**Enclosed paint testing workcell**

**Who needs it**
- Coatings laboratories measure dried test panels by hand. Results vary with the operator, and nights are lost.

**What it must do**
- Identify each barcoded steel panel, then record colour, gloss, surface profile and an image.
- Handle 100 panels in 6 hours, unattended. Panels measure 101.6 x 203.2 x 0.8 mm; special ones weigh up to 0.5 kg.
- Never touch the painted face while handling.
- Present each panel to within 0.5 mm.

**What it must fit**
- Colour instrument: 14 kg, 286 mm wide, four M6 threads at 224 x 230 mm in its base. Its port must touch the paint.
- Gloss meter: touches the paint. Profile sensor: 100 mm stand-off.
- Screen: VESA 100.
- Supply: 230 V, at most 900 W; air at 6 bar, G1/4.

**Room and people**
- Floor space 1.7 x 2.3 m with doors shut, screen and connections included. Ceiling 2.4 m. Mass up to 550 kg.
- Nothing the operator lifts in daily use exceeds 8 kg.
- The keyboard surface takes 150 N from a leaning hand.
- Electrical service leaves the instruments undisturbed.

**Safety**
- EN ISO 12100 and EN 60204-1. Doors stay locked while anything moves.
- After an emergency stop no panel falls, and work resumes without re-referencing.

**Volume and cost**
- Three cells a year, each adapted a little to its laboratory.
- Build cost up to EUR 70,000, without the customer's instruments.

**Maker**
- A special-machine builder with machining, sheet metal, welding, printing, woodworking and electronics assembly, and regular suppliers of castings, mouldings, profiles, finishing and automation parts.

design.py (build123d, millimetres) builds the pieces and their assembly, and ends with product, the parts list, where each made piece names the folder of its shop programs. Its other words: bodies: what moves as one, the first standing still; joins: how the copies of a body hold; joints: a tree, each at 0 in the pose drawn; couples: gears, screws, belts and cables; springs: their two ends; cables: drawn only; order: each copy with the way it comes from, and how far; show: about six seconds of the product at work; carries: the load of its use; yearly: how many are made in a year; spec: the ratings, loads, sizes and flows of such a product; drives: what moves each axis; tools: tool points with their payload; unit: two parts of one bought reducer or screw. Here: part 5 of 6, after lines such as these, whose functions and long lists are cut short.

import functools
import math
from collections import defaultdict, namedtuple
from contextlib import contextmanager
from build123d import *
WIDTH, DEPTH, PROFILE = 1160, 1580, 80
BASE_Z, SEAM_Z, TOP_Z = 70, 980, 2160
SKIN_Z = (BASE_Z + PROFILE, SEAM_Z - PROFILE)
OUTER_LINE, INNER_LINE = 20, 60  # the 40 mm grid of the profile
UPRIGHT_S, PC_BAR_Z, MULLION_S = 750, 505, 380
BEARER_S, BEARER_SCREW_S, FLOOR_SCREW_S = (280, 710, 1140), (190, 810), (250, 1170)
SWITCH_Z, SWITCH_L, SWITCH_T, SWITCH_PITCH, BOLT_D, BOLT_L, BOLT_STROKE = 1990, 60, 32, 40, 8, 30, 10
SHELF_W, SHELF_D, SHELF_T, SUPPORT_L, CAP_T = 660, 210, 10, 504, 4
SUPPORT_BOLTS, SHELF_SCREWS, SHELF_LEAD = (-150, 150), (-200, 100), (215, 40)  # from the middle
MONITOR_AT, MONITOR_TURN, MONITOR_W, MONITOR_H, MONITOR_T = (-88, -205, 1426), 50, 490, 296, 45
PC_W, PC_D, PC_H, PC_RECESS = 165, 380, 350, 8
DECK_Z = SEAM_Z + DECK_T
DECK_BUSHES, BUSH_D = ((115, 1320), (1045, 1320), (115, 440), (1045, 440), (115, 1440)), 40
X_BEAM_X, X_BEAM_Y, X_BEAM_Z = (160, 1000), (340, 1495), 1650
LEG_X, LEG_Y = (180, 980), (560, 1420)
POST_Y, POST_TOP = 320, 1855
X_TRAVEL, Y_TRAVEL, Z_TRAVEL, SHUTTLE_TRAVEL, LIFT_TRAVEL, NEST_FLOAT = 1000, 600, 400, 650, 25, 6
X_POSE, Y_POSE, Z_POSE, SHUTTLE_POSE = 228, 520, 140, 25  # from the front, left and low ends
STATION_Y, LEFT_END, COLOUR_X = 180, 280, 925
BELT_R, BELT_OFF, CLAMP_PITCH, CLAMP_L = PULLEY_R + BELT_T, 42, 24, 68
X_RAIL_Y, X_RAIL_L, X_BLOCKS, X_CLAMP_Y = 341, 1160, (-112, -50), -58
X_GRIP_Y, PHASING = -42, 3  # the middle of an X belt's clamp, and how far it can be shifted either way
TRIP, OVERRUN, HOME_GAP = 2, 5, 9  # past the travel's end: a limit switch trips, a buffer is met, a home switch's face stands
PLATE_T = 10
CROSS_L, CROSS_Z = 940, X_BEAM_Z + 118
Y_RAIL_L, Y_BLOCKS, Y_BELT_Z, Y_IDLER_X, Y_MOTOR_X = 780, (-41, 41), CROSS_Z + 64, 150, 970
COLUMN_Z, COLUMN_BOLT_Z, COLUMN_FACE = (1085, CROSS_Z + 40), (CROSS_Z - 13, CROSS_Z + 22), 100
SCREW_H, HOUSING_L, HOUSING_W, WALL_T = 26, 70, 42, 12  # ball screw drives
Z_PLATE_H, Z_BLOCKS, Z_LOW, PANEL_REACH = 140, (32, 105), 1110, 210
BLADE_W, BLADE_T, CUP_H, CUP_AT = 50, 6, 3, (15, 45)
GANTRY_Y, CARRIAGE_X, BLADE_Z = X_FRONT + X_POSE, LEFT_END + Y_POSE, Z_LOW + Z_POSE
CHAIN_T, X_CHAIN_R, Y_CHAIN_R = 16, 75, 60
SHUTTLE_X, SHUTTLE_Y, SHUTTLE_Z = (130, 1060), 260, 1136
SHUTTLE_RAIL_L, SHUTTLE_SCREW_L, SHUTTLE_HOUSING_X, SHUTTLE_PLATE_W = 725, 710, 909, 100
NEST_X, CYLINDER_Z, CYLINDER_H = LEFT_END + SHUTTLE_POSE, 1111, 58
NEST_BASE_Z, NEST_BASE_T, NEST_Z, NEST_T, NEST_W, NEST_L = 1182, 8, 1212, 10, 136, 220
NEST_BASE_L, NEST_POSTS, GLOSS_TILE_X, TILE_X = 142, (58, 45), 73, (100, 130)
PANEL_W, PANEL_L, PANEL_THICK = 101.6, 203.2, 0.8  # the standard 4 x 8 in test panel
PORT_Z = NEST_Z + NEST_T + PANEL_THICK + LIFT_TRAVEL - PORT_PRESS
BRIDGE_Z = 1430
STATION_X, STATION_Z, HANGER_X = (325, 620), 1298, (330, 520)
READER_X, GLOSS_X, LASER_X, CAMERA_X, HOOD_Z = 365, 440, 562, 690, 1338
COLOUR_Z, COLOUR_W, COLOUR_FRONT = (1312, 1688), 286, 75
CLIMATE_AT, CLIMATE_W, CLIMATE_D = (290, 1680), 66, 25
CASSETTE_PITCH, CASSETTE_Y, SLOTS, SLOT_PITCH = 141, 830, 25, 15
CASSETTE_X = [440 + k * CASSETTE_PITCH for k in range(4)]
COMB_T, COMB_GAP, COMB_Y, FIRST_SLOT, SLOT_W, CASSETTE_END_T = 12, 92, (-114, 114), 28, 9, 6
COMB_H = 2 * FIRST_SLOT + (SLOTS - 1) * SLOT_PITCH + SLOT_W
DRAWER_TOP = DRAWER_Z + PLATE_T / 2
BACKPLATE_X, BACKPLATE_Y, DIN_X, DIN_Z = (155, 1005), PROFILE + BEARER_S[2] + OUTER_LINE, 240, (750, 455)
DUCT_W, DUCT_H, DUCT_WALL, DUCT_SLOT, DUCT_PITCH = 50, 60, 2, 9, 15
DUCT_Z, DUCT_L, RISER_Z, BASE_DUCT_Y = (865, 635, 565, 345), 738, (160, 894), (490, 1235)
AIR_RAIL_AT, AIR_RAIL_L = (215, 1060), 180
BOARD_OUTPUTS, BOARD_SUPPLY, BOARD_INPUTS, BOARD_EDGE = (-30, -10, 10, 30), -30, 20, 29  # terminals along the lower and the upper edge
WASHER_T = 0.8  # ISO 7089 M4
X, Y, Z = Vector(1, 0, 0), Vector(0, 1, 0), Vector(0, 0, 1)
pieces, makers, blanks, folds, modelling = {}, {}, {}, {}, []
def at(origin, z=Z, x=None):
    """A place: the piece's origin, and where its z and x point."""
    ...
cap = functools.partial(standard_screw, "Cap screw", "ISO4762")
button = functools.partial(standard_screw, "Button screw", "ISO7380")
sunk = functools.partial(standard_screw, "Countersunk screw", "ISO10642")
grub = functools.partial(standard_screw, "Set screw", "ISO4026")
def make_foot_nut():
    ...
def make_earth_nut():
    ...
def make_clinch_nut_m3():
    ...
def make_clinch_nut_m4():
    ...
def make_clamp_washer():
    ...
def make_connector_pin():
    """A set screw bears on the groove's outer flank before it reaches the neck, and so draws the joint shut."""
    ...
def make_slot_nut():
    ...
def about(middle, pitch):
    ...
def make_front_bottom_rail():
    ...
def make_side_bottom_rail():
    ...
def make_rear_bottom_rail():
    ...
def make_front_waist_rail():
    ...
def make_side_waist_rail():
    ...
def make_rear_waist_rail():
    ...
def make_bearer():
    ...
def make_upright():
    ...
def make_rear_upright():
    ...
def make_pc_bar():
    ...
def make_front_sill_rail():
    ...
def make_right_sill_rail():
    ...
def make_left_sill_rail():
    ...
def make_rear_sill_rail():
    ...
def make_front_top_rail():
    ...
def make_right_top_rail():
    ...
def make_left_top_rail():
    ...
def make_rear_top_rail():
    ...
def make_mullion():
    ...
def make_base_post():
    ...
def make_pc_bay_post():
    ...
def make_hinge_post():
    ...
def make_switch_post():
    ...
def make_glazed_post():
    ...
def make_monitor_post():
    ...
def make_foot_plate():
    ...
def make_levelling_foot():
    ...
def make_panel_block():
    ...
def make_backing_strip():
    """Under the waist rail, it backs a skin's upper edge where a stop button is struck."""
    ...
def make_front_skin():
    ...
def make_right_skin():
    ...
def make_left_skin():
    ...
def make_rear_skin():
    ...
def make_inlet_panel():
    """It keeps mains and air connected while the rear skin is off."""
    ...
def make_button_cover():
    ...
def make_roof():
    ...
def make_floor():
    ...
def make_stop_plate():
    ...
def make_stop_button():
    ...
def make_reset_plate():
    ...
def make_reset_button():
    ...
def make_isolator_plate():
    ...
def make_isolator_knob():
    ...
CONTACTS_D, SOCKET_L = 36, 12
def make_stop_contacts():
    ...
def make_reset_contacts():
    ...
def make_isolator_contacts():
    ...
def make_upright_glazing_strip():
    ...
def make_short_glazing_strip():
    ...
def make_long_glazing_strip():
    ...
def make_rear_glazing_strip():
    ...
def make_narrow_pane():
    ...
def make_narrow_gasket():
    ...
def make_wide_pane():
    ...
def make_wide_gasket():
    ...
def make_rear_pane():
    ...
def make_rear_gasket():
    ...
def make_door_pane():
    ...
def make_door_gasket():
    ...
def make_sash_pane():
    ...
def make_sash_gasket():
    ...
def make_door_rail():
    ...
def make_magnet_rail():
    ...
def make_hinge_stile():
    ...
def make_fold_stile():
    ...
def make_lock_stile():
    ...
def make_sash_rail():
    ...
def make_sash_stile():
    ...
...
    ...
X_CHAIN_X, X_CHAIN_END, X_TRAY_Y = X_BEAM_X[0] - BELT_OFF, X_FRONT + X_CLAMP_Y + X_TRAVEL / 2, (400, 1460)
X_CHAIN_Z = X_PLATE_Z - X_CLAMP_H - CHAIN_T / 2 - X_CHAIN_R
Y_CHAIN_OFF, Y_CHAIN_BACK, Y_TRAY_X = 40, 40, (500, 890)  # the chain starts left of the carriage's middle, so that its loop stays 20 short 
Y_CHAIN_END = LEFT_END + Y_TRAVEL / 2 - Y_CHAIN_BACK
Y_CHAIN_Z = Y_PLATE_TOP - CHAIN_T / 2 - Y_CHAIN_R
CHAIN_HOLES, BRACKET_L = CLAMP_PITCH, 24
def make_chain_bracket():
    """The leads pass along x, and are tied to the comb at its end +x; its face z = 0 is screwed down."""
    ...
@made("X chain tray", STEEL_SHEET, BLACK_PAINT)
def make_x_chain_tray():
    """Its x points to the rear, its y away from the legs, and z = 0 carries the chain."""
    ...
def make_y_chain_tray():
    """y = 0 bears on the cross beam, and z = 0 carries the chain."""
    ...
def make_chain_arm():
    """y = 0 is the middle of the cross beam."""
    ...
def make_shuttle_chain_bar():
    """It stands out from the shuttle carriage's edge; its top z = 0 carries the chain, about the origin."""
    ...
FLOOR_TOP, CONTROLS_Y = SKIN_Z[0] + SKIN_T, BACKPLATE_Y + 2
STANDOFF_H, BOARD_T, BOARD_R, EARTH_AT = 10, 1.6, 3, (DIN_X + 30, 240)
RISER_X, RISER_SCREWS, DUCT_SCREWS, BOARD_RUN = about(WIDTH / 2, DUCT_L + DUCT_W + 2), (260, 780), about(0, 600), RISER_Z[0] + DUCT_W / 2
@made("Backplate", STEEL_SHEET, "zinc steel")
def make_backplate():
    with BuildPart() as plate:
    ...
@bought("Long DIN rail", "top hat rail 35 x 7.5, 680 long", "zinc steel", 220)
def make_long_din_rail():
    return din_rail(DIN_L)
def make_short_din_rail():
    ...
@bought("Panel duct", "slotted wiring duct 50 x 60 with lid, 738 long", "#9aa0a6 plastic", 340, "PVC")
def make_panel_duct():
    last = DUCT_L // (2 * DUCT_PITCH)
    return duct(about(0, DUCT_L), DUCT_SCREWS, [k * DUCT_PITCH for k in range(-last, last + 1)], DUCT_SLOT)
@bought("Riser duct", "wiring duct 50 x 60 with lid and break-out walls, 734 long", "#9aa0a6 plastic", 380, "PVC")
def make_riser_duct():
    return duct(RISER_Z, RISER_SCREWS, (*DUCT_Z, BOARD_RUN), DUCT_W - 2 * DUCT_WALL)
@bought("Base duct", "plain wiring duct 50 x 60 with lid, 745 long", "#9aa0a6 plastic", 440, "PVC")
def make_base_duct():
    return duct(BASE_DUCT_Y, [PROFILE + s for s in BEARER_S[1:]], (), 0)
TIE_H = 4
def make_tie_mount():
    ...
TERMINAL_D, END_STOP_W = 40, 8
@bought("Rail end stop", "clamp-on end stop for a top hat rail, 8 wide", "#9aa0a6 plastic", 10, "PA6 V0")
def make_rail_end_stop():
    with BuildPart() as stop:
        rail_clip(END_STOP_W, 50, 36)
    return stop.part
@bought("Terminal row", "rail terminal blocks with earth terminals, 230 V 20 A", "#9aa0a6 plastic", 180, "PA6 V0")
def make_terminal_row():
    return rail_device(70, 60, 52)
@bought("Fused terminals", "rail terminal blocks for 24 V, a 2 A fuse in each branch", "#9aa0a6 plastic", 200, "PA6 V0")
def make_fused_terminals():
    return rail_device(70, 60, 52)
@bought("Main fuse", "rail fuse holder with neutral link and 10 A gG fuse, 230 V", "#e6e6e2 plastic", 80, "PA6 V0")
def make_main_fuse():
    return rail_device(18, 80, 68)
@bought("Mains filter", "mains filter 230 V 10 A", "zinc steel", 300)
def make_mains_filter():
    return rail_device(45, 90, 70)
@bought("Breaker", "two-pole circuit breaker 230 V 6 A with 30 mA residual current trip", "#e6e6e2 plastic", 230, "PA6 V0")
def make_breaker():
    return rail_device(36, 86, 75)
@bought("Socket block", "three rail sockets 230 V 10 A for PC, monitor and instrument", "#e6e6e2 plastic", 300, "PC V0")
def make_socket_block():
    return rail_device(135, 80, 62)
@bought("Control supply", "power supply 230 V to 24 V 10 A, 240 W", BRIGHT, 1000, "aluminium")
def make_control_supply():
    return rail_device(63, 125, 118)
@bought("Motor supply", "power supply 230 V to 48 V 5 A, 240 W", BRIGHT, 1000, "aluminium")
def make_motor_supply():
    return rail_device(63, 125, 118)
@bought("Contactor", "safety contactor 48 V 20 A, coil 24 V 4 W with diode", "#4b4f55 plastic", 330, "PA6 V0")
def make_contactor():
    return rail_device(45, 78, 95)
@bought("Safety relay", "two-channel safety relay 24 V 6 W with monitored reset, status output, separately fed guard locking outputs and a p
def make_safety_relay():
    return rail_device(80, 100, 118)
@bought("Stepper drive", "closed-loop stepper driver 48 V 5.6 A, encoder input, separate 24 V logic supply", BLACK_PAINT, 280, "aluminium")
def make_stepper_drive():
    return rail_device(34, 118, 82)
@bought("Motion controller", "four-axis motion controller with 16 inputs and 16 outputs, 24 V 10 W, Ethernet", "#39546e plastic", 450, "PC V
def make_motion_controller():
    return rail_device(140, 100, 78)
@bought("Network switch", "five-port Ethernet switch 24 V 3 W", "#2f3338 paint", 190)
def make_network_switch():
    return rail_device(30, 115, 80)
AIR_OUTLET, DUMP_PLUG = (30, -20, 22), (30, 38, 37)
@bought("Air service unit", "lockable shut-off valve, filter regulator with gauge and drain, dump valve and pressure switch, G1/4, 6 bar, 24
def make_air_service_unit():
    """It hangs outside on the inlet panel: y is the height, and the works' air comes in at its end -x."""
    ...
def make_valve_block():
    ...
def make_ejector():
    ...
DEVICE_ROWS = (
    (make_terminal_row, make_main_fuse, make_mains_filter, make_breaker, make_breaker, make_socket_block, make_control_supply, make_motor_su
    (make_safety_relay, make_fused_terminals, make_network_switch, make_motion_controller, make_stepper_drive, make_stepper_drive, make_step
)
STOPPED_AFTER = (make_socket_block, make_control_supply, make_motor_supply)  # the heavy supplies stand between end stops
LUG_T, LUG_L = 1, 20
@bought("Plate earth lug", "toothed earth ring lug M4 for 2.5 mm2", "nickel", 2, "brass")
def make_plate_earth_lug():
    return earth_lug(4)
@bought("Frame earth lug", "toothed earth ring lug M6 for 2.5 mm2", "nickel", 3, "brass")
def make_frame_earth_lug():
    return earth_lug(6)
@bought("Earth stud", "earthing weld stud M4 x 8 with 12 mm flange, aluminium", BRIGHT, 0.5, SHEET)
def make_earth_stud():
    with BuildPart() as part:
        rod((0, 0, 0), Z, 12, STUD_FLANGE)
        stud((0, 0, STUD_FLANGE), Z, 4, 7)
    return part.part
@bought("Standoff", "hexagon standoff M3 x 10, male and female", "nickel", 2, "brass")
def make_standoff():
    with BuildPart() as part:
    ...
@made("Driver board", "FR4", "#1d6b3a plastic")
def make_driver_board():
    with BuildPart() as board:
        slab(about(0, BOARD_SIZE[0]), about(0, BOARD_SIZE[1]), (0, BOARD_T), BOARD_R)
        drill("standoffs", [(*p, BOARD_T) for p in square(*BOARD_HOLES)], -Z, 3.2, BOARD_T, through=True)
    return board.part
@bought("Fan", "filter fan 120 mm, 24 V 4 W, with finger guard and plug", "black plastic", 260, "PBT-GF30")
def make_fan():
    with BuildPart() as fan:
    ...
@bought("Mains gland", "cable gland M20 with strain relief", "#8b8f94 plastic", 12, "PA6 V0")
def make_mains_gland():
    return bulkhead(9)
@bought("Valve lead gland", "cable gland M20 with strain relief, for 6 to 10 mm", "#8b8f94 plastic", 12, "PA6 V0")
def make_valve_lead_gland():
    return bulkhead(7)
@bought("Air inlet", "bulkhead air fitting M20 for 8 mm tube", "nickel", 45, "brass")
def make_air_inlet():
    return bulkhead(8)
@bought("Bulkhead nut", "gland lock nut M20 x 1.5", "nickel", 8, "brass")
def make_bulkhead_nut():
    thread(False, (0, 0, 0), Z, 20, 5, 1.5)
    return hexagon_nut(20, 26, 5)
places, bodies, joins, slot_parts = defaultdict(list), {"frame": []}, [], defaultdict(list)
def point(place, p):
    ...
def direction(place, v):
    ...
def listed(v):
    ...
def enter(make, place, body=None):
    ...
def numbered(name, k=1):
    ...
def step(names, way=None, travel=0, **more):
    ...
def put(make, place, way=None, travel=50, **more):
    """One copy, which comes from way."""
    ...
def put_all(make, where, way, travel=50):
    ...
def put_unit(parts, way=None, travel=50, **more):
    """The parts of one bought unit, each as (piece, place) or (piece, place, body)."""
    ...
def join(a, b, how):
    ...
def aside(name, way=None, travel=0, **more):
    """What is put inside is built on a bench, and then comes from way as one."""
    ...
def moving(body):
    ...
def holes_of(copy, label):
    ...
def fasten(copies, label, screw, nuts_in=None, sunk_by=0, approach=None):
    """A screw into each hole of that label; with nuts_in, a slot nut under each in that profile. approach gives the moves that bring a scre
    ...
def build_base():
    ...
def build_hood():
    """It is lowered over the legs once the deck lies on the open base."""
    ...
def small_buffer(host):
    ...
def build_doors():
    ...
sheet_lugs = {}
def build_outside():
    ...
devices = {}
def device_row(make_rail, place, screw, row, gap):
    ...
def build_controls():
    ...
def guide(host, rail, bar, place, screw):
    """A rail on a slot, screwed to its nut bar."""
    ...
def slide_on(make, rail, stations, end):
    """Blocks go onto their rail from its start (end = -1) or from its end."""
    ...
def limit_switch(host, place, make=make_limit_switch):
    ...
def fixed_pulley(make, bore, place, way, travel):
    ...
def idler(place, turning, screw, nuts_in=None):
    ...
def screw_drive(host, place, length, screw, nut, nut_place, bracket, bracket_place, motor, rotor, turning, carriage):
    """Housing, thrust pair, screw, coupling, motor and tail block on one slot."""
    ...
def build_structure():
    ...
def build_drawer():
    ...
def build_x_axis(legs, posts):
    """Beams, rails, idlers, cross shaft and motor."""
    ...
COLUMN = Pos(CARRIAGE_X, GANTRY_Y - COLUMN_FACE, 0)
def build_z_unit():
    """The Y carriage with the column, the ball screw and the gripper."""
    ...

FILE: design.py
def build_gantry():
    top, left = CROSS_Z + 40, (WIDTH - CROSS_L) / 2
    with moving("cross beam"), aside("cross beam", path=[[0, 0, 60], [0, 20, 0], [0, 0, TOP_Z - COLUMN_Z[0]]]):
        beam = put(make_cross_beam, Pos(left, GANTRY_Y, CROSS_Z))
        guide(beam, make_y_rail, make_y_nut_bar, at(((WIDTH - Y_RAIL_L) / 2, GANTRY_Y - 20, Y_RAIL_Z), -Y, X), cap(5, 20))
        with moving("y carriage"), aside("z unit", X, WIDTH - CARRIAGE_X):
            y_plate, cups = build_z_unit()
        carriages = put_all(make_x_carriage, [Pos(x, GANTRY_Y, X_PLATE_Z) for x in X_BEAM_X], -Z, 20)
        fasten(carriages, "beam", cap(6, 14), nuts_in=beam)
        for side in (-1, 1):
            limit_switch(beam, at((WIDTH / 2 + side * (Y_TRAVEL / 2 + Y_PLATE_HALF + TRIP - SENSOR_SPOT), GANTRY_Y - 20, CROSS_Z - 20), -Y, X * side), make_y_limit_switch)
        put(make_idler_spacer, Pos(Y_IDLER_X, GANTRY_Y, top), Z, 20)
        idler(Pos(Y_IDLER_X, GANTRY_Y, Y_BELT_Z), "y idler", cap(6, 45, locked=True), nuts_in=beam)
        with aside("y motor", Z, 30):
            mount = put(make_y_motor_mount, Pos(Y_MOTOR_X, GANTRY_Y, top))
            flange = at((Y_MOTOR_X, GANTRY_Y, top + Y_MOUNT_H), -Z, Y)
            put_unit([(make_y_motor, flange), (make_y_rotor, flange, "y rotor")], Z, 40)
            fasten(mount, "motor", cap(5, 16))
            with moving("y rotor"):
                fixed_pulley(make_motor_pulley, Y_MOTOR_SIZE[2], at((Y_MOTOR_X, GANTRY_Y, Y_BELT_Z), Z, Y), -Z, 40)
        fasten(mount, "slot", cap(6, 25), nuts_in=beam)
        put(make_y_belt, Pos(Y_IDLER_X, GANTRY_Y, Y_BELT_Z), in_place="threaded")
        with moving("y carriage"):
            clamp = at((CARRIAGE_X + Y_CLAMP_X, GANTRY_Y - BELT_R, Y_BELT_Z), -Y, Z)
            put(make_y_clamp_block, clamp, Z, 45)
            put(make_belt_clamp, clamp, path=[[0, 5, 0], [0, 0, 40]])
            fasten(y_plate, "clamp", cap(4, 45))
        y_tray = put(make_y_chain_tray, Pos(Y_TRAY_X[0], GANTRY_Y + 20, Y_CHAIN_Z - Y_CHAIN_R - CHAIN_T / 2), Y, 20)
        fasten(y_tray, "slot", button(6, 12, locked=True), nuts_in=beam)
        put(make_chain_bracket, at((Y_CHAIN_END, GANTRY_Y + Y_CHAIN_OFF, y_tray.place.position.Z), Z, -X), Y, 50)
        fasten(y_tray, "chain", button(4, 12))
        with moving("y carriage"):
            arm = put(make_chain_arm, Pos(CARRIAGE_X, GANTRY_Y, Y_PLATE_TOP), Z, 20)
            put(make_chain_bracket, arm.place * at((-Y_CHAIN_BACK, Y_CHAIN_OFF, 0), -Z, -X), Y, 50)
            fasten(arm, "screws", button(4, 12))
    with moving("cross beam"):
        fasten(carriages, "blocks", cap(4, 10))
        for x, inward, carriage, label in zip(X_BELT_X, (X, -X), carriages, ("right", "left")):
            clamp = Pos(x, GANTRY_Y + X_GRIP_Y, X_BEAM_Z + BELT_R)
            seats = [at(p - Z * CLAMP_T, -Z) for p, _, _ in holes_of(put(make_x_clamp_block, clamp, inward, 40), "clamp")]
            fasten(carriage, label, cap(4, 16))
            put(make_x_belt_clamp, clamp, path=[[0, 0, -5], listed(inward * 40)])
            for place in seats:
                put(make_clamp_washer, place, path=[[0, 0, -5], listed(inward * 60)])
            for place in seats:
                put(cap(4, 20), place * Pos(0, 0, WASHER_T), path=[[0, 0, -60], listed(inward * 60), [0, 200, 0]])
        hanger = put(make_chain_hanger, Pos(X_CHAIN_X, GANTRY_Y + X_CLAMP_Y, X_BEAM_Z + BELT_R), -X, 40)
        put(make_chain_bracket, hanger.place * at((0, 0, 0), -Z, Y), -X, 40)
        fasten(carriages[0], "left", cap(4, 65))
        put(make_switch_flag, Pos(X_BEAM_X[1] + BELT_OFF, GANTRY_Y + X_CLAMP_Y, X_PLATE_Z - FLAG_H), -Z, 40)
        fasten(carriages[1], "right", cap(4, 12))
        for side in (-1, 1):
            with aside(f"y stop {len(places['Y stop']) + 1}", -Y, 40):
                stop = put(make_y_stop, at((WIDTH / 2 + side * Y_STOP_OFF, GANTRY_Y - 20, Y_RAIL_Z), -Y, X * side))
                small_buffer(stop)
            fasten(stop, "slot", cap(6, 35), nuts_in=beam)
    return cups


def build_nest():
    with moving("lift"):
        with aside("sprung nest", Z, 20):
            base = put(make_nest_base, Pos(NEST_X, STATION_Y, NEST_BASE_Z))
            spots = [base.place * Pos(*p, 0) for p in POST_SPOTS]
            for spot in spots:
                join(put_unit([(make_nest_bushing, spot), (make_nest_shaft, spot, "nest")], Z, 15)[0], base, "press")
            put_all(make_nest_spring, [spot * Pos(0, 0, NEST_BASE_T) for spot in spots], Z, 30)
            with moving("nest"):
                with aside("nest", Z, 20):
                    nest = put(make_nest, Pos(NEST_X, STATION_Y, NEST_Z))
                    for pin in put_all(make_datum_pin, [Pos(p) for p, _, _ in holes_of(nest, "pins")], Z, 15):
                        join(pin, nest, "press")
                fasten(nest, "shafts", cap(4, 12))
                put_all(make_nest_washer, [spot * Pos(0, 0, -1) for spot in spots], -Z, 10)
                put_all(button(4, 8, locked=True), [spot * at((0, 0, -1), -Z) for spot in spots], -Z, 15)
        fasten(base, "lift", sunk(5, 16))
    with moving("nest"):
        for make, x in zip((make_white_standard, make_black_standard, make_gloss_standard), (*TILE_X, GLOSS_TILE_X)):
            join(put(make, nest.place * Pos(x, 0, NEST_T - TILE_SEAT), Z, 10), nest, "rests")
    return nest


def build_shuttle(posts):
    bracket_x = NEST_X - SHUTTLE_PLATE_W / 2 - WALL_T
    with aside("shuttle", path=[[0, 0, 15], [0, -320, 0]]):
        beam = put(make_shuttle_beam, Pos(SHUTTLE_X[0], SHUTTLE_Y, SHUTTLE_Z))
        start = LEFT_END + (SHUTTLE_TRAVEL - SHUTTLE_RAIL_L) / 2
        rails = [guide(beam, make_shuttle_rail, make_shuttle_nut_bar, at((start, SHUTTLE_FACE, z), -Y, X), cap(3, 12)) for z in about(SHUTTLE_Z, 40)]
        limit_switch(beam, at((LEFT_END - SHUTTLE_PLATE_W / 2 - HOME_GAP - SENSOR_REACH, SHUTTLE_FACE, SHUTTLE_Z + 20), -Y, X))
        bracket = screw_drive(beam, at((SHUTTLE_HOUSING_X, SHUTTLE_Y, SHUTTLE_Z - 40), -Z, X), SHUTTLE_SCREW_L, make_shuttle_screw, make_shuttle_nut, at((bracket_x, SHUTTLE_Y, SHUTTLE_AXIS_Z), -Z, -X), make_shuttle_nut_bracket, at((bracket_x + WALL_T, SHUTTLE_Y, SHUTTLE_AXIS_Z), -X, -Y), make_shuttle_motor, make_shuttle_rotor, "shuttle screw", "shuttle")
        with moving("shuttle"):
            for rail in rails:
                slide_on(make_guide_block_12, rail, [NEST_X - start], 1)
            fasten(put(make_shuttle_carriage, at((NEST_X, SHUTTLE_PLATE_Y, SHUTTLE_Z), -Y, X), -Y, 30), "blocks", cap(3, 10))
            fasten(bracket, "carriage", cap(5, 20))
            cylinder = Pos(NEST_X, CYLINDER_Y, CYLINDER_Z)
            fasten(put_unit([(make_lift_cylinder, cylinder), (make_lift_rods, cylinder, "lift")], -Y, 30)[0], "carriage", cap(5, 35))
            with aside("shuttle chain bar", X, 20):
                bar = put(make_shuttle_chain_bar, Pos(NEST_X + SHUTTLE_CHAIN_OFF, SHUTTLE_CHAIN_Y, SHUTTLE_CHAIN_Z))
                put(make_chain_bracket, bar.place * Rot(0, 0, 180), Z, 20)
                fasten(bar, "chain", cap(4, 35))
            fasten(bar, "carriage", cap(4, 30))
        nest = build_nest()
    put_all(make_shuttle_spacer, [at((x, BRIDGE_FACE, SHUTTLE_Z), -Y, X) for x in X_BEAM_X], -X, 45)
    fasten(posts, "shuttle", cap(6, 55), nuts_in=beam)
    return nest


def build_stations(bridge, post):
    with aside("climate sensor", -Y, 320):
        arm = put(make_sensor_arm, at((CLIMATE_AT[0], BRIDGE_FACE, CLIMATE_AT[1]), -Y, X))
        put_unit([(make, arm.place * Pos(0, 0, CAP_T)) for make in (make_climate_sensor, make_climate_display)], -Y, 20)
        fasten(arm, "sensor", button(4, 12))
    fasten(arm, "slot", button(6, 14), nuts_in=post)
    with aside("stations", -Y, 320):
        plate = put(make_station_plate, Pos(0, 0, STATION_Z))
        hanger = put(make_station_hanger, at((0, BRIDGE_FACE, STATION_TOP), -Y, X), Z, 20)
        gusset = put(make_station_gusset, at((HANGER_X[1], 0, STATION_TOP), X, Y), Z, 20)
        fasten(plate, "hanger", cap(5, 20))
        fasten(gusset, "hanger", cap(5, 20))
        put(make_gloss_meter, Pos(GLOSS_X, STATION_Y, PORT_Z), -Z, 20)
        fasten(plate, "gloss", cap(4, 20))
        put(make_barcode_reader, Pos(READER_X, STATION_Y, STATION_TOP), Z, 20)
        fasten(plate, "reader", cap(4, 20))
        put(make_profiler_bracket, at((PROFILER_X, STATION_Y + PROFILER_T / 2 + PLATE_T, STATION_TOP), -Y, X), Z, 20)
        fasten(plate, "profiler", cap(5, 20))
        fasten(put(make_laser_profiler, at((PROFILER_X, STATION_Y + PROFILER_T / 2, LASER_Z), -Y, X), -Y, 20), "bracket", cap(4, 35))
    fasten(hanger, "slots", cap(6, 12), nuts_in=bridge)
    hood = put(make_camera_hood, Pos(CAMERA_X - HOOD_W / 2, 0, HOOD_Z), -Y, 320)
    fasten(hood, "slot", button(6, 12), nuts_in=bridge)
    put_unit([(make, Pos(CAMERA_X, STATION_Y, HOOD_Z + 2)) for make in (make_camera_light, make_camera)], -Y, 250)
    fasten(hood, "light", button(4, 10))
    with aside("colour station", -Y, 320):
        case = at((COLOUR_X, COLOUR_BACK, COLOUR_Z[0]), -Y, X)
        put_unit([(make, case) for make in (make_colour_instrument, make_instrument_shell, make_instrument_display, make_instrument_button)])
        fasten(put(make_instrument_plate, at((COLOUR_X, BRIDGE_FACE, BRIDGE_Z), -Y, X), Y, 20), "instrument", sunk(6, 25))
    fasten(bridge, "colour", cap(6, 35))


def slot_z(k):
    return DRAWER_TOP + CASSETTE_END_T + FIRST_SLOT + k * SLOT_PITCH


def load_cassettes(drawer):
    """Each is lifted off its pins and out of its guides; in use."""
    for k, (x, filled) in enumerate(zip(CASSETTE_X, (range(13, SLOTS, 2), range(14, SLOTS, 2), range(18, SLOTS, 2), range(13, SLOTS, 2)))):
        with moving("drawer"), aside(f"cassette {k + 1}", path=[[0, 0, GUIDE_POST[2] + 5], [0, 300, 0], [0, 0, TOP_Z - DRAWER_TOP]]):
            middle, foot = Pos(x, CASSETTE_Y, 0), DRAWER_TOP + CASSETTE_END_T
            base = put(make_cassette_end, middle * at((0, 0, foot), -Z, -X))
            combs = [put(make_comb, middle * at((side * COMB_GAP / 2, 0, foot + COMB_H / 2), -X * side, Y), Z, 20) for side in (-1, 1)]
            with aside(f"cassette top {k + 1}", Z, 20):
                top = put(make_cassette_end, middle * Pos(0, 0, foot + COMB_H))
                put(make_handle, top.place * at((0, 0, CASSETTE_END_T), Z, Y), Z, 20)
                fasten(top, "handle", button(5, 16))
            fasten([base, top], "combs", sunk(5, 20))
            panels = [enter(make_test_panel, middle * Pos(0, 0, slot_z(n))) for n in filled]
            step([panel.name for panel in panels], path=[[0, 0, PICK_LIFT], [0, PANEL_L + 20, 0]])
            for panel in panels:
                for comb in combs:
                    join(panel, comb, "rests")
        join(base, drawer, "rests")


SASH_LEAD_X, MULLION_Y, OVERHEAD_Z, CROSSING_Z, DECK_RUN_X = WIDTH - INNER_LINE - 5, PROFILE + MULLION_S + PROFILE / 2, TOP_Z - INNER_LINE, SKIN_Z[1] + PROFILE / 2, 105
CROSSING_Y = PROFILE + BEARER_S[0] + OUTER_LINE


def tie_mounts(host, out, spots):
    """Where leads run along faces that have neither a duct nor a slot."""
    for mount in put_all(make_tie_mount, [at(p, out) for p in spots], out, 10):
        join(mount, host, "glue")


def hood_tie_mounts():
    heights, inside = (1200, 1550, 1900), WIDTH - PROFILE
    tie_mounts(numbered("Mullion"), -X, [(inside, MULLION_Y, z) for z in heights])
    tie_mounts(numbered("Mullion"), Y, [(SASH_LEAD_X, MULLION_Y + PROFILE / 2, z) for z in heights])
    tie_mounts(numbered("Switch post"), -Y, [(SASH_LEAD_X, DEPTH - PROFILE, z) for z in heights])
    tie_mounts(numbered("Right top rail"), -X, [(inside, 280, OVERHEAD_Z)])
    tie_mounts(numbered("Front top rail"), Y, [(x, PROFILE, OVERHEAD_Z) for x in (800, 1030)])

def plan():
    build_base()
    tie_mounts(numbered("Bearer", 3), Y, [(x, CROSSING_Y, CROSSING_Z) for x in (310, 580, 850)])
    build_controls()
    legs, posts, bridge = build_structure()
    tie_mounts(numbered("Deck"), Z, [(DECK_RUN_X, y, DECK_Z) for y in (250, 650, 950)] + [(x, y, DECK_Z) for x in (300, 580) for y in (SHUTTLE_CHAIN_Y, CASSETTE_Y + 50)])
    device_row(make_short_din_rail, at((*AIR_RAIL_AT, DECK_Z), Z, Y), button(4, 8), (make_valve_block, make_ejector), 60)
    drawer = build_drawer()
    build_hood()
    hood_tie_mounts()
    nest = build_shuttle(posts)
    build_x_axis(legs, posts)
    cups = build_gantry()
    build_stations(bridge, posts[0])
    load_cassettes(drawer)
    with moving("nest"):
        join(put(make_test_panel, nest.place * Pos(0, 0, NEST_T), Z, 10), nest, "rests")
    with moving("z carriage"):
        panel = put(make_test_panel, COLUMN * Pos(0, PANEL_Y, BLADE_Z + CUP_H), Z, 10)
    for cup in cups:
        join(panel, cup, "rests")  # the vacuum holds it too
    build_doors()
    build_outside()
    lay_cables()



cables = []
MAINS, EARTH, POWER, SIGNAL, DATA, SERVO, AIR = "black rubber", "#7fb83a plastic", "#1f3f8f plastic", "#5d6166 plastic", "#202226 plastic", "#e8741c plastic", "#2f7fe0 plastic"
BEND = 3.3  # radius in diameters


def trail(start, *moves):
    """Corners from start; each move runs along an axis to a coordinate, or straight to a point."""
    corners = [Vector(start)]
    for move in moves:
        corners.append(move if isinstance(move, Vector) else corners[-1] + move[0] * (move[1] - corners[-1].dot(move[0])))
    return corners


def lead(d, finish, *stretches):
    """A cable that is tied along each stretch (body, corners), and hangs free between them."""
    through = []
    for body, corners in stretches:
        kept = list(corners[:2])
        for p in corners[2:]:
            if (p - kept[-1]).length < 2 * BEND * d and p is not corners[-1] and len(kept) > 2:
                kept.pop()
            kept.append(p)
        ways = [(b - a).normalized() for a, b in zip(kept, kept[1:])]
        marks = [(kept[0], ways[0])]
        for p, before, after in zip(kept[1:], ways, ways[1:]):
            cut = BEND * d * math.tan(math.radians(before.get_angle(after)) / 2)
            marks += [(p - before * cut, before), (p + after * cut, after)]
        through += [[body, [round(c, 1) for c in p], listed(way)] for p, way in marks + [(kept[-1], ways[-1])]]
    cables.append({"d": d, "finish": finish, "through": through})


def on(name, p, copy=0):
    return point(places[name][copy], p)


def motor_plug(name, size):
    return on(name, (0, size[0][0] / 2 + 8, 10 - size[1]))


End = namedtuple("End", "at run deep")  # a terminal, the height of the duct that serves it, and whether it takes a lead at any depth

def port(device, k, lower=False):
    """The k-th terminal from the left, in a rail device's upper or lower face."""
    size = makers[devices[device].piece]().bounding_box().size
    return point(devices[device].place, (9 * (k - (min(int(size.X // 10), 8) - 1) / 2), size.Y / 2 * (1 if lower else -1), TERMINAL_D / 2))


def terminal(device, k, lower=False):
    p = port(device, k, lower)
    return End(p, min(DUCT_Z, key=lambda z: abs(z - p.Z)), True)


def board_terminal(x, lower):
    return End(on("Driver board", (x, BOARD_EDGE * (-1 if lower else 1), BOARD_T + 4)), BOARD_RUN if lower else DUCT_Z[-1], False)


def lane():
    """The next lead's place in the ducts: its y, and how far it lies from their middle."""
    return CONTROLS_Y + 14 + 6 * (len(cables) % 6), 4 + 5 * (len(cables) // 6 % 3)


def into_duct(end):
    """From a terminal through the nearest slot of its duct."""
    (y, off), side = lane(), math.copysign(1, end.run - end.at.Z)
    slot, wall, z = WIDTH / 2 + round((end.at.X - WIDTH / 2) / DUCT_PITCH) * DUCT_PITCH, end.run - side * (DUCT_W - DUCT_WALL) / 2, end.run + side * off
    return [Vector(end.at.X, y if end.deep else end.at.Y, end.at.Z), Vector(slot + (slot - end.at.X) * (z - wall) / (wall - end.at.Z), y, z)]


def into_riser(end, side):
    """The board's outputs reach the left riser by way of the right one and the lowest duct."""
    corners, off = into_duct(end), lane()[1] - 9
    detour = [(X, RISER_X[1] + off), (Z, DUCT_Z[-1] + off)] * (end.run == BOARD_RUN and side == 0)
    return trail(*corners, *detour, (X, RISER_X[side] + off))


def link(d, finish, a, b):
    """Between two terminals of the backplate."""
    side = int(a.at.X + b.at.X > WIDTH)
    lead(d, finish, ("frame", into_duct(a) + into_duct(b)[::-1] if a.run == b.run else into_riser(a, side) + into_riser(b, side)[::-1]))


def off_plate(end, side, u=0, v=0):
    """Up a riser, and out to the mouth of the base duct on that side."""
    return trail(*into_riser(end, side), *[(Z, DUCT_Z[0] + v)] * (end.run != DUCT_Z[0]), (X, DECK_BUSHES[side][0] + u))


def to_base(d, finish, end, side, *moves):
    lead(d, finish, ("frame", trail(*off_plate(end, side, 16 - 32 * (len(cables) % 2), 6 * (len(cables) % 5) - 12), *moves)))


def through_deck(end, bush, u, v):
    """To the foot of a bush of the deck; the front ones are reached through the base ducts."""
    x, y = DECK_BUSHES[bush][0] + u, DECK_BUSHES[bush][1] + v
    return trail(*off_plate(end, bush % 2, u, v), (Y, y) if y < BACKPLATE_Y else Vector(x, y, SEAM_Z - 30))


def to_hood(d, finish, end, bush, u, v, *moves):
    lead(d, finish, ("frame", trail(*through_deck(end, bush, u, v), *moves)))


def socket(name, copy=0):
    """The way into a button's M12 socket."""
    return [on(name, (0, 0, -CONTACTS_D - SOCKET_L - before), copy) for before in (40, 0)]


def lay_cabinet():
    gland, isolator, front = on("Mains gland", (0, 0, 0)), on("Isolator contacts", (0, 0, -CONTACTS_D)), (Y, BASE_DUCT_Y[0] - 90)
    lead(8.5, MAINS, ("frame", trail((gland.X, DEPTH + 200, 5), (Y, DEPTH + 90), (Z, gland.Z), (Y, DEPTH - 100), (Z, isolator.Z - 15), (Y, isolator.Y))))
    to_base(7, MAINS, terminal("Terminal row-1", 1), 0, (Y, DEPTH - 200), isolator + Vector(0, -60, 15), (Y, isolator.Y))
    link(3.5, EARTH, terminal("Terminal row-1", 6, True), End(on("Plate earth lug", (0, LUG_L, 2.8), 1), DUCT_Z[-1], False))
    for copy in range(2):
        barrel, before = [on("Frame earth lug", (0, y, 2.8), copy) for y in (LUG_L, LUG_L + 40)]
        to_base(3.5, EARTH, terminal("Terminal row-1", 5 + copy), 0, (Y, before.Y - 20), before, barrel)
    for k, lug in enumerate(sheet_lugs.values()):
        barrel, before, above = [point(lug.place, p) for p in ((0, LUG_L, 2.8), (0, LUG_L + 30, 2.8), (0, LUG_L + 70, 40))]
        way = [front] if above.Y < BASE_DUCT_Y[0] else [(Z, above.Z + 60)]
        to_base(3.5, EARTH, terminal("Terminal row-1", max(k - 1, 0), True), int(above.X > WIDTH / 2), *way, above, before, barrel)
    for d, finish, a, b in (
        (5, MAINS, ("Terminal row-1", 2), ("Main fuse-1", 0)), (5, MAINS, ("Main fuse-1", 0, True), ("Mains filter-1", 3, True)), (5, MAINS, ("Mains filter-1", 0), ("Breaker-1", 1)), (5, MAINS, ("Mains filter-1", 3), ("Breaker-2", 1)),
        (5, MAINS, ("Breaker-1", 1, True), ("Socket block-1", 0, True)), (5, MAINS, ("Breaker-2", 0, True), ("Control supply-1", 0, True)), (5, MAINS, ("Breaker-2", 2, True), ("Motor supply-1", 2, True)),
        (5, POWER, ("Motor supply-1", 3), ("Contactor-1", 1)), (5, POWER, ("Contactor-1", 1, True), ("Contactor-2", 1, True)),
        *[(4, POWER, ("Contactor-2", k), (f"Stepper drive-{k + 1}", 0)) for k in range(4)],
        (5, POWER, ("Control supply-1", 4), ("Fused terminals-1", 3)),
        (4, POWER, ("Fused terminals-1", 0), ("Safety relay-1", 0)), (4, POWER, ("Fused terminals-1", 5), ("Network switch-1", 0)), (4, POWER, ("Fused terminals-1", 6), ("Motion controller-1", 0)),
        *[(4, POWER, ("Fused terminals-1", 3 + k, True), (f"Stepper drive-{k + 1}", 0, True)) for k in range(4)],
        (4, SIGNAL, ("Safety relay-1", 1), ("Contactor-1", 3, True)), (4, SIGNAL, ("Safety relay-1", 2), ("Contactor-2", 3, True)),
        (4, SIGNAL, ("Safety relay-1", 5), ("Motion controller-1", 2)), (4, SIGNAL, ("Motion controller-1", 3), ("Safety relay-1", 6)),
        (4, DATA, ("Network switch-1", 2), ("Motion controller-1", 1)),
        *[(4, SIGNAL, ("Motion controller-1", 4 + k), (f"Stepper drive-{k + 1}", 2)) for k in range(4)],
    ):
        link(d, finish, terminal(*a), terminal(*b))
    link(4, POWER, terminal("Safety relay-1", 3), board_terminal(BOARD_SUPPLY, False))
    link(4, SIGNAL, terminal("Motion controller-1", 7, True), board_terminal(BOARD_INPUTS, False))
    gland, plug = on("Valve lead gland", (0, 0, 0)), on("Air service unit", DUMP_PLUG)
    to_base(6.5, SIGNAL, terminal("Safety relay-1", 4), 0, (Z, gland.Z), gland - Y * 80, (Y, DEPTH + 60), Vector(plug.X, DEPTH + 60, plug.Z), plug)
    for k, name in enumerate(("Reset contacts", "Stop contacts")):
        to_base(4, SIGNAL, terminal("Safety relay-1", k, True), 1, front, *socket(name))
    to_base(4, SIGNAL, terminal("Safety relay-1", 2, True), 1, *socket("Stop contacts", 1))
    left, rear = on("Fan", (0, 60, -20)), on("Fan", (0, -60, -20), 1)
    to_base(4, POWER, terminal("Fused terminals-1", 0, True), 0, front, left + Z * 60, left)
    to_base(4, POWER, terminal("Fused terminals-1", 1, True), 1, (Z, rear.Z - 60), rear - Z * 60, rear)


def pc_port(u, z):
    return on("PC", (u, PC_D, z))


def across_base(start, rise):
    """From the PC up to the front bearer, and along its tie mounts to the left."""
    y, z = CROSSING_Y + TIE_H + 3, CROSSING_Z + rise
    return trail(start, (Y, start.Y + 40), (Z, z - 70), Vector(start.X - 50, y, z), (X, 230))


def lay_desk():
    drop = BASE_DUCT_Y[0] - 40
    for d, finish, end, plug in ((7, MAINS, terminal("Socket block-1", 1, True), pc_port(40, 320)), (5, DATA, terminal("Network switch-1", 0, True), pc_port(-20, 200))):
        to_base(d, finish, end, 1, (Y, drop), Vector(plug.X, drop, plug.Z), plug)
    hole = Vector(WIDTH / 2 + SHELF_LEAD[0], -SHELF_LEAD[1], SEAM_Z - PROFILE / 2)
    for u, plug, start in ((-3, pc_port(-50, 260), [on("Keyboard", (450, 120, 10)), hole + Vector(-3, 0, 60)]), (3, pc_port(-35, 260), [on("Mouse", (0, 55, 12)), hole + Vector(3, 0, 64)])):
        lead(2.8, DATA, ("frame", start + trail(hole + X * u, (Y, 150), (Z, 600), (X, plug.X), (Y, plug.Y + 60), (Z, plug.Z), plug)))
    bush = on("Grommet", (0, 0, 0))
    for k, (d, finish) in enumerate(((7, MAINS), (6, DATA))):
        plug, y = on("Monitor", (80 + 20 * k, MONITOR_T, -20)), bush.Y + 12 * k - 6
        outside = trail(plug, plug + direction(MONITOR, Y) * 60, Vector(-40, y, plug.Z), (Z, bush.Z), (X, DECK_BUSHES[0][0] + 50 * k))
        inside = trail(*off_plate(terminal("Socket block-1", 4, True), 0, 16, -16), (Y, drop)) if finish == MAINS else trail(*across_base(pc_port(-50, 230), -6), (Z, bush.Z))
        lead(d, finish, ("frame", outside + inside[::-1]))


def lay_doors():
    inside, off = WIDTH - PROFILE - TIE_H - 2, TIE_H + 2
    left, top = [on("Guard lock", (0, PROFILE - 2, 22), k) for k in range(2)]
    to_hood(4, SIGNAL, terminal("Safety relay-1", 3, True), 2, -9, -9, (Z, DECK_Z + 20), (Y, PROFILE + 25), Vector(left.X, PROFILE + 25, left.Z), left)
    to_hood(4, SIGNAL, terminal("Safety relay-1", 4, True), 3, 9, 0, (Z, DECK_Z + 30), Vector(inside, MULLION_Y, DECK_Z + 120), (Z, OVERHEAD_Z), (Y, PROFILE + off), (X, top.X + 70), top + Y * 35, top)
    for k, (bush, end) in enumerate(((3, 1), (1, -1))):
        plug = on("Door switch", (end * SWITCH_L / 2, WIDTH - SASH_LEAD_X, off), k)
        to_hood(4, SIGNAL, terminal("Safety relay-1", 5 + k, True), bush, 9, 9, (Z, DECK_Z + 30), Vector(inside - 5, plug.Y + 10 * end, DECK_Z + 85), Vector(plug.X, plug.Y, DECK_Z + 160), plug)


def up_post(side, u):
    """From a front bush to the rear slot of the bridge's post."""
    return (Z, DECK_Z + 30), Vector(X_BEAM_X[side] + u, POST_Y + 24, DECK_Z + 110)


def lay_stations():
    """Over the gripper's way, leads are tied in the bridge's slots."""
    leg = LEG_X[1] + 44
    for k, (bush, y) in enumerate(((3, LEG_Y[0] - 20), (1, LEG_Y[1] + 20))):
        switch = on("Limit switch", (-12, 0, 14), 1 + k)
        to_hood(4, SIGNAL, terminal("Motion controller-1", 1, True), bush, 9, -9, (Z, DECK_Z + 30), Vector(leg + 2, y, DECK_Z + 110), (Z, switch.Z - 220), switch - Z * 110, switch)
    plug = motor_plug("X motor", X_MOTOR_SIZE)
    to_hood(7, SERVO, terminal("Stepper drive-1", 1, True), 1, 0, 0, (Z, DECK_Z + 30), Vector(leg + 2, LEG_Y[1] - 20, DECK_Z + 110), (Z, plug.Z - 70), (Y, plug.Y), (X, plug.X), plug)
    plug = motor_plug("Shuttle motor", SHUTTLE_MOTOR_SIZE)
    to_hood(6, SERVO, terminal("Stepper drive-4", 1, True), 3, -9, -9, (Z, DECK_Z + 25), Vector(plug.X, plug.Y - 30, DECK_Z + 25), (Z, plug.Z), plug)
    hub = [on("Sensor hub", (x, -9, 33)) for x in (-18, 0, 18)]
    ends = [End(p + Y * 24, DUCT_Z[-1], False) for p in hub]  # the leads leave the hub's sockets straight, then turn up to the lowest duct
    lead(4, SIGNAL, ("frame", into_duct(terminal("Motion controller-1", 3, True)) + into_duct(ends[2])[::-1] + [hub[2]]))
    home = on("Limit switch", (-12, 0, 14))
    lead(4, SIGNAL, ("frame", [hub[0]] + trail(*through_deck(ends[0], 2, -9, 0), (Z, DECK_Z + 30), Vector(SHUTTLE_X[0] - 18, home.Y, DECK_Z + 30), (Z, home.Z), home)))
    climate = on("Climate sensor", (-CLIMATE_W / 2, 0, 12))
    lead(4, SIGNAL, ("frame", [hub[1]] + trail(*through_deck(ends[1], 2, -9, 9), *up_post(0, -16), (Z, SHUTTLE_Z + 80), (X, X_BEAM_X[0] - 45), (Y, BRIDGE_FACE - 4), (X, X_BEAM_X[0]), (Z, climate.Z - 40), climate - X * 60, climate)))
    mains, usb = [on("Colour instrument", (x, 215, 0)) for x in (0, 30)]
    to_hood(7, MAINS, terminal("Socket block-1", 7, True), 3, -9, 0, *up_post(1, 14), (Z, mains.Z), (X, mains.X), mains)
    x, y = DECK_BUSHES[3]
    lead(4, DATA, ("frame", trail(pc_port(x - 9 - PC_X, 280), (Y, y + 9), *up_post(1, 7), (Z, usb.Z), (X, usb.X), usb)))
    light = on("Camera light", (45, 0, 10))
    for d, finish, end, u, v, x in ((5, DATA, terminal("Network switch-1", 1, True), 0, 0, -6), (4, POWER, terminal("Fused terminals-1", 1), -4.5, 4.5, 6)):
        plug = on("Camera", (x, 14.5, 60))
        to_hood(d, finish, end, 3, u, v, *up_post(1, -6 - v), (Z, BRIDGE_Z - 50 - v), (X, light.X + 35 + x), (Y, plug.Y + 50), (Z, plug.Z + 20), Vector(plug.X, plug.Y + 40, plug.Z), plug)
    to_hood(4, POWER, board_terminal(BOARD_OUTPUTS[3], True), 3, 0, 9, *up_post(1, -16), (Z, light.Z), (X, light.X + 25), (Y, light.Y), light)
    for d, finish, end, u, z in ((6, DATA, terminal("Network switch-1", 2, True), 9, 40), (4, POWER, terminal("Fused terminals-1", 2), 0, 28)):
        plug = on("Laser profiler", (40, z, PROFILER_T / 2))
        to_hood(d, finish, end, 2, u, 0, *up_post(0, -u), (Z, BRIDGE_Z + 12 + u), (X, plug.X + 8), (Z, plug.Z), plug + X * 24, plug)
    gloss, reader, (x, y) = on("Gloss meter", (0, 68, 30)), on("Barcode reader", (-20, 15, 15)), DECK_BUSHES[2]
    to_reader = (Z, BRIDGE_Z + 50), (X, reader.X - 32), (Y, BRIDGE_FACE - 30), Vector(reader.X - 32, reader.Y, BRIDGE_Z), (Z, reader.Z), reader
    to_gloss = (Z, BRIDGE_Z - 20), (X, gloss.X), (Z, STATION_Z + 55), (Y, STATION_Y + 85), (Z, gloss.Z), gloss
    for k, (plug, moves) in enumerate(((pc_port(-50, 170), to_reader), (pc_port(-35, 170), to_gloss))):
        lead(4, DATA, ("frame", trail(*across_base(plug, 5 * k), Vector(x + 9, y + 9 - 18 * k, CROSSING_Z), *up_post(0, 6 + 6 * k), *moves)))


def along_deck(plug, u):
    """From the rear bush along the deck's left edge to a port of the valve block or the ejector."""
    return (Z, plug.Z), Vector(DECK_RUN_X + u, LEG_Y[1] - 60, plug.Z), (Y, plug.Y), plug


def lay_deck():
    """Air, cassette sensors and the shuttle's chain."""
    outlet, inlet, (x, y) = on("Air service unit", AIR_OUTLET), on("Air inlet", (0, 0, 0)), DECK_BUSHES[4]
    lead(7.5, AIR, ("frame", trail(outlet, (Z, outlet.Z - 40), Vector(inlet.X, DEPTH + 65, inlet.Z), (Y, y + 60), Vector(x, y + 9, inlet.Z + 60), (Z, DECK_Z + 45), (Y, AIR_RAIL_AT[1] + 150), port("Valve block-1", 5, True) - X * 50, port("Valve block-1", 5, True))))
    for a, b, out in ((5, 0, 20), (4, 1, 30)):
        valve, ejector = port("Valve block-1", a), port("Ejector-1", b)
        lead(4, AIR, ("frame", trail(valve, (X, ejector.X + out), (Y, ejector.Y), ejector)))
    for k, output in enumerate(BOARD_OUTPUTS[1:3]):
        to_hood(4, POWER, board_terminal(output, True), 4, -9, 9 * k, *along_deck(port("Valve block-1", 3 + k, True), -10 + 5 * k))
    to_hood(4, SIGNAL, terminal("Motion controller-1", 0, True), 4, 9, 9, *along_deck(port("Ejector-1", 0, True), 0))
    ground = DECK_Z + TIE_H + 2.5
    for k, (u, v) in enumerate(((-9, -9), (0, -9), (9, -9), (9, 0))):
        plug, run = on("Cassette sensor", (0, 10, ground - DECK_Z), k), DECK_RUN_X - 14 + 4 * k
        to_hood(3, SIGNAL, terminal("Motion controller-1", 2, True), 4, u, v, (Z, DECK_Z + 22), Vector(run, LEG_Y[1] - 60, ground), (Y, CASSETTE_Y + 44 + 4 * k), (X, plug.X), plug)
    fixed, carried = [Vector(x + BRACKET_L / 2, SHUTTLE_CHAIN_Y, z + CHAIN_T / 2) for x, z in ((SHUTTLE_CHAIN_END, DECK_Z), (NEST_X + SHUTTLE_CHAIN_OFF, SHUTTLE_CHAIN_Z))]
    energy_chain("frame", fixed, "shuttle", carried, X)
    for k, (w, z) in enumerate(((0, 14), (5.5, 44))):
        valve, plug = port("Valve block-1", k, True), on("Lift cylinder", (-44, 0, z))
        run = DECK_RUN_X + 3 + w
        lead(4, AIR, ("frame", trail(valve, (X, run), Vector(run, valve.Y - 80, ground), (Y, fixed.Y + w), fixed + Y * w)),
             ("shuttle", trail(carried + Y * w, (X, plug.X - 25), plug - X * 25, plug)))
    plug, w = on("Lift cylinder", (-32, -11, 52)), -5.5
    lead(5, SERVO, ("frame", trail(*through_deck(terminal("Motion controller-1", 4, True), 2, 0, -9), (Z, DECK_Z + 25), Vector(DECK_RUN_X - 3, POST_Y, ground), (Y, fixed.Y + w), fixed + Y * w)),
         ("shuttle", trail(carried + Y * w, (X, plug.X + 10), plug + Vector(-70, -30, -75), plug + Vector(-135, -15, -65), plug - X * 105, plug)))


def energy_chain(base, fixed, body, carried, way):
    cables.append({"d": CHAIN_T, "finish": "black plastic", "through": [[base, listed(fixed), listed(way)], [body, listed(carried), listed(-way)]]})


def lay_gantry():
    """Seven leads share the X chain; four of them go on through the Y chain."""
    half, rear = BRACKET_L / 2, GANTRY_Y + Y_CHAIN_OFF
    x_low, x_high, y_low, y_high = X_CHAIN_Z - X_CHAIN_R, X_CHAIN_Z + X_CHAIN_R, Y_CHAIN_Z - Y_CHAIN_R, Y_CHAIN_Z + Y_CHAIN_R

    def x_chain(w, t):
        return [Vector(X_CHAIN_X + w, y, z) for y, z in ((X_CHAIN_END - half, x_low + t), (GANTRY_Y + X_CLAMP_Y - half, x_high - t))]

    def y_chain(w, t):
        return [Vector(x, rear + w, z) for x, z in ((Y_CHAIN_END + half, y_low + t), (CARRIAGE_X - Y_CHAIN_BACK + half, y_high - t))]

    def to_beam(end, w, t, z, *moves):
        (fixed, moving_end), (x, y) = x_chain(w, t), DECK_BUSHES[0]
        start = through_deck(end, 0, w + 2, t) if isinstance(end, End) else trail(end, (X, x + w + 2), (Y, y + t))
        return ("frame", trail(*start, (Z, fixed.Z), (Y, fixed.Y + 60), fixed)), ("cross beam", trail(moving_end, (Y, rear + w), (Z, z), *moves))

    def to_column(end, w, t, *moves):
        fixed, moving_end = y_chain(w, t)
        return *to_beam(end, w, t, fixed.Z, fixed), ("y carriage", trail(moving_end, *moves))

    for (fixed, moving_end), way, (base, carried) in ((x_chain(0, 0), -Y, ("frame", "cross beam")), (y_chain(0, 0), X, ("cross beam", "y carriage"))):
        energy_chain(base, fixed, carried, moving_end, way)
    under_tray, plug = CROSS_Z - 36, motor_plug("Y motor", Y_MOTOR_SIZE)
    lead(6, SERVO, *to_beam(terminal("Stepper drive-2", 1, True), -5.8, -3, under_tray, (X, plug.X + 30), (Z, plug.Z - 70), Vector(plug.X + 30, plug.Y, plug.Z), plug))
    for k, w in enumerate((-6.6, -2.2)):
        switch = on("Y limit switch", (0, 12 - 24 * k, 14), k)
        lead(4, SIGNAL, *to_beam(terminal("Motion controller-1", 5 + k, True), w, 3, under_tray - 10, (X, switch.X), (Y, switch.Y), switch))
    plug, column = motor_plug("Z motor", Z_MOTOR_SIZE), GANTRY_Y - COLUMN_FACE
    for d, finish, end, w, t, y in ((6, SERVO, terminal("Stepper drive-3", 1, True), 0.4, -3, 3), (4, POWER, board_terminal(BOARD_OUTPUTS[0], True), 2.2, 3, -6)):
        lead(d, finish, *to_column(end, w, t, (X, plug.X - 45), plug + Vector(-45, y, 0), plug + Y * y))
    switch = on("Limit switch", (-12, 0, 14), 3)
    lead(4, SIGNAL, *to_column(terminal("Motion controller-1", 6, True), 6.6, 3, (X, CARRIAGE_X - Y_CHAIN_BACK - 35), (Y, column + 15), (X, switch.X), (Y, switch.Y), switch))
    # From its last tie on the column to the one on the carriage, the vacuum tube hangs in a loop that rolls half as far as Z moves.
    fitting, side = on("Vacuum fitting", (0, 0, 16)), CARRIAGE_X + 46
    tie, loop = point(COLUMN, HOSE_TIE) - Y * (TIE_H + 2), Z_LOW + Z_POSE / 2
    lead(4, AIR, *to_column(port("Ejector-1", 1, True), 6, -3.5, (X, CARRIAGE_X - Y_CHAIN_BACK - 42), (Y, column + 25), (X, side), (Z, Z_LOW + Z_TRAVEL - 30)),
         ("z carriage", trail((side, column + 25, loop + 20), (Z, loop), (Y, tie.Y), (Z, tie.Z), (X, fitting.X), (Y, fitting.Y), fitting)))


def lay_safety_feeds():
    """The relay's guard locking outputs, and its contact for the driver board, have a fused branch each."""
    link(4, POWER, terminal("Fused terminals-1", 2, True), terminal("Safety relay-1", 7, True))
    link(4, POWER, terminal("Fused terminals-1", 4), terminal("Safety relay-1", 7))


def lay_cables():
    for lay in (lay_cabinet, lay_desk, lay_doors, lay_stations, lay_deck, lay_gantry, lay_safety_feeds):
        lay()


def copies(make):
    return [place * make() for place in places[make.piece]]


if __name__ == "__main__":
    plan()
    assembly = Compound(children=[
        *copies(make_foot_nut),  # Foot nut
        *copies(make_earth_nut),  # Earth nut
        *copies(make_clinch_nut_m3),  # Clinch nut M3
        *copies(make_clinch_nut_m4),  # Clinch nut M4
        *copies(make_clamp_washer),  # Clamp washer
        *copies(make_connector_pin),  # Connector pin
        *copies(make_slot_nut),  # Slot nut
        *copies(make_front_bottom_rail),  # Front bottom rail
        *copies(make_side_bottom_rail),  # Side bottom rail
        *copies(make_rear_bottom_rail),  # Rear bottom rail
        *copies(make_front_waist_rail),  # Front waist rail
        *copies(make_side_waist_rail),  # Side waist rail
        *copies(make_rear_waist_rail),  # Rear waist rail
        *copies(make_bearer),  # Bearer
        *copies(make_upright),  # Upright
        *copies(make_rear_upright),  # Rear upright
        *copies(make_pc_bar),  # PC bar
        *copies(make_front_sill_rail),  # Front sill rail
        *copies(make_right_sill_rail),  # Right sill rail
        *copies(make_left_sill_rail),  # Left sill rail
        *copies(make_rear_sill_rail),  # Rear sill rail
        *copies(make_front_top_rail),  # Front top rail
        *copies(make_right_top_rail),  # Right top rail
        *copies(make_left_top_rail),  # Left top rail
        *copies(make_rear_top_rail),  # Rear top rail
        *copies(make_mullion),  # Mullion
        *copies(make_base_post),  # Base post
        *copies(make_pc_bay_post),  # PC bay post
        *copies(make_hinge_post),  # Hinge post
        *copies(make_switch_post),  # Switch post
        *copies(make_glazed_post),  # Glazed post
        *copies(make_monitor_post),  # Monitor post
        *copies(make_foot_plate),  # Foot plate
        *copies(make_levelling_foot),  # Levelling foot
        *copies(make_panel_block),  # Panel block
        *copies(make_backing_strip),  # Backing strip
        *copies(make_front_skin),  # Front skin
        *copies(make_right_skin),  # Right skin
        *copies(make_left_skin),  # Left skin
        *copies(make_rear_skin),  # Rear skin
        *copies(make_inlet_panel),  # Inlet panel
        *copies(make_button_cover),  # Button cover
        *copies(make_roof),  # Roof
        *copies(make_floor),  # Floor
        *copies(make_stop_plate),  # Stop plate
        *copies(make_stop_button),  # Stop button
        *copies(make_reset_plate),  # Reset plate
        *copies(make_reset_button),  # Reset button
        *copies(make_isolator_plate),  # Isolator plate
        *copies(make_isolator_knob),  # Isolator knob
        *copies(make_stop_contacts),  # Stop contacts
        *copies(make_reset_contacts),  # Reset contacts
        *copies(make_isolator_contacts),  # Isolator contacts
        *copies(make_upright_glazing_strip),  # Upright glazing strip
        *copies(make_short_glazing_strip),  # Short glazing strip
        *copies(make_long_glazing_strip),  # Long glazing strip
        *copies(make_rear_glazing_strip),  # Rear glazing strip
        *copies(make_narrow_pane),  # Narrow pane
        *copies(make_narrow_gasket),  # Narrow gasket
        *copies(make_wide_pane),  # Wide pane
        *copies(make_wide_gasket),  # Wide gasket
        *copies(make_rear_pane),  # Rear pane
        *copies(make_rear_gasket),  # Rear gasket
        *copies(make_door_pane),  # Door pane
        *copies(make_door_gasket),  # Door gasket
        *copies(make_sash_pane),  # Sash pane
        *copies(make_sash_gasket),  # Sash gasket
        *copies(make_door_rail),  # Door rail
        *copies(make_magnet_rail),  # Magnet rail
        *copies(make_hinge_stile),  # Hinge stile
        *copies(make_fold_stile),  # Fold stile
        *copies(make_lock_stile),  # Lock stile
        *copies(make_sash_rail),  # Sash rail
        *copies(make_sash_stile),  # Sash stile
        *copies(make_handle_stile),  # Handle stile
        *copies(make_magnet_stile),  # Magnet stile
        *copies(make_track),  # Track
        *copies(make_glide),  # Glide
        *copies(make_long_hinge_leaf),  # Long hinge leaf
        *copies(make_first_hinge_leaf),  # First hinge leaf
        *copies(make_last_hinge_leaf),  # Last hinge leaf
        *copies(make_hinge_bush),  # Hinge bush
        *copies(make_hinge_pin),  # Hinge pin
        *copies(make_handle),  # Handle
        *copies(make_guard_lock),  # Guard lock
        *copies(make_lock_armature),  # Lock armature
        *copies(make_door_switch),  # Door switch
        *copies(make_door_bolt),  # Door bolt
        *copies(make_door_magnet),  # Door magnet
        *copies(make_magnet_spacer),  # Magnet spacer
        *copies(make_shelf),  # Shelf
        *copies(make_shelf_support),  # Shelf support
        *copies(make_support_cap),  # Support cap
        *copies(make_shelf_bush),  # Shelf bush
        *copies(make_lead_sleeve),  # Lead sleeve
        *copies(make_keyboard),  # Keyboard
        *copies(make_mouse),  # Mouse
        *copies(make_mouse_mat),  # Mouse mat
        *copies(make_monitor),  # Monitor
        *copies(make_monitor_screen),  # Monitor screen
        *copies(make_monitor_arm),  # Monitor arm
        *copies(make_pc),  # PC
        *copies(make_pc_guide),  # PC guide
        *copies(make_x_rail),  # X rail
        *copies(make_y_rail),  # Y rail
        *copies(make_z_rail),  # Z rail
        *copies(make_shuttle_rail),  # Shuttle rail
        *copies(make_guide_block_15),  # Guide block 15
        *copies(make_guide_block_20),  # Guide block 20
        *copies(make_guide_block_12),  # Guide block 12
        *copies(make_x_nut_bar),  # X nut bar
        *copies(make_y_nut_bar),  # Y nut bar
        *copies(make_z_nut_bar),  # Z nut bar
        *copies(make_shuttle_nut_bar),  # Shuttle nut bar
        *copies(make_shaft_bearing_inner_ring),  # Shaft bearing inner ring
        *copies(make_shaft_bearing_outer_ring),  # Shaft bearing outer ring
        *copies(make_thrust_bearing_inner_ring),  # Thrust bearing inner ring
        *copies(make_thrust_bearing_outer_ring),  # Thrust bearing outer ring
        *copies(make_tail_bearing_inner_ring),  # Tail bearing inner ring
        *copies(make_tail_bearing_outer_ring),  # Tail bearing outer ring
        *copies(make_x_motor),  # X motor
        *copies(make_x_rotor),  # X rotor
        *copies(make_y_motor),  # Y motor
        *copies(make_y_rotor),  # Y rotor
        *copies(make_z_motor),  # Z motor
        *copies(make_z_rotor),  # Z rotor
        *copies(make_shuttle_motor),  # Shuttle motor
        *copies(make_shuttle_rotor),  # Shuttle rotor
        *copies(make_shaft_pulley),  # Shaft pulley
        *copies(make_drive_pulley),  # Drive pulley
        *copies(make_motor_pulley),  # Motor pulley
        *copies(make_idler),  # Idler
        *copies(make_idler_sleeve),  # Idler sleeve
        *copies(make_x_belt),  # X belt
        *copies(make_y_belt),  # Y belt
        *copies(make_motor_belt),  # Motor belt
        *copies(make_z_screw),  # Z screw
        *copies(make_z_nut),  # Z nut
        *copies(make_shuttle_screw),  # Shuttle screw
        *copies(make_shuttle_nut),  # Shuttle nut
        *copies(make_bearing_lock_nut),  # Bearing lock nut
        *copies(make_coupling),  # Coupling
        *copies(make_buffer_ring),  # Buffer ring
        *copies(make_buffer),  # Buffer
        *copies(make_small_buffer),  # Small buffer
        *copies(make_limit_switch),  # Limit switch
        *copies(make_y_limit_switch),  # Y limit switch
        *copies(make_deck),  # Deck
        *copies(make_blade_dowel),  # Blade dowel
        *copies(make_cable_bush),  # Cable bush
        *copies(make_grommet),  # Grommet
        *copies(make_gantry_leg),  # Gantry leg
        *copies(make_bridge_post),  # Bridge post
        *copies(make_bridge_washer_plate),  # Bridge washer plate
        *copies(make_x_beam),  # X beam
        *copies(make_left_end_block),  # Left end block
        *copies(make_right_end_block),  # Right end block
        *copies(make_shaft_bearing_cap),  # Shaft bearing cap
        *copies(make_x_stop),  # X stop
        *copies(make_cross_shaft),  # Cross shaft
        *copies(make_idler_plate),  # Idler plate
        *copies(make_x_motor_plate),  # X motor plate
        *copies(make_x_carriage),  # X carriage
        *copies(make_x_clamp_block),  # X clamp block
        *copies(make_y_clamp_block),  # Y clamp block
        *copies(make_chain_hanger),  # Chain hanger
        *copies(make_switch_flag),  # Switch flag
        *copies(make_belt_clamp),  # Belt clamp
        *copies(make_x_belt_clamp),  # X belt clamp
        *copies(make_cross_beam),  # Cross beam
        *copies(make_idler_spacer),  # Idler spacer

        *copies(make_y_motor_mount),  # Y motor mount
        *copies(make_y_stop),  # Y stop
        *copies(make_y_carriage),  # Y carriage
        *copies(make_z_column),  # Z column
        *copies(make_screw_housing),  # Screw housing
        *copies(make_bearing_cap),  # Bearing cap
        *copies(make_tail_block),  # Tail block
        *copies(make_z_carriage),  # Z carriage
        *copies(make_z_nut_bracket),  # Z nut bracket
        *copies(make_gripper_blade),  # Gripper blade
        *copies(make_blade_cover),  # Blade cover
        *copies(make_suction_cup),  # Suction cup
        *copies(make_vacuum_fitting),  # Vacuum fitting
        *copies(make_shuttle_beam),  # Shuttle beam
        *copies(make_shuttle_spacer),  # Shuttle spacer
        *copies(make_shuttle_carriage),  # Shuttle carriage
        *copies(make_shuttle_nut_bracket),  # Shuttle nut bracket
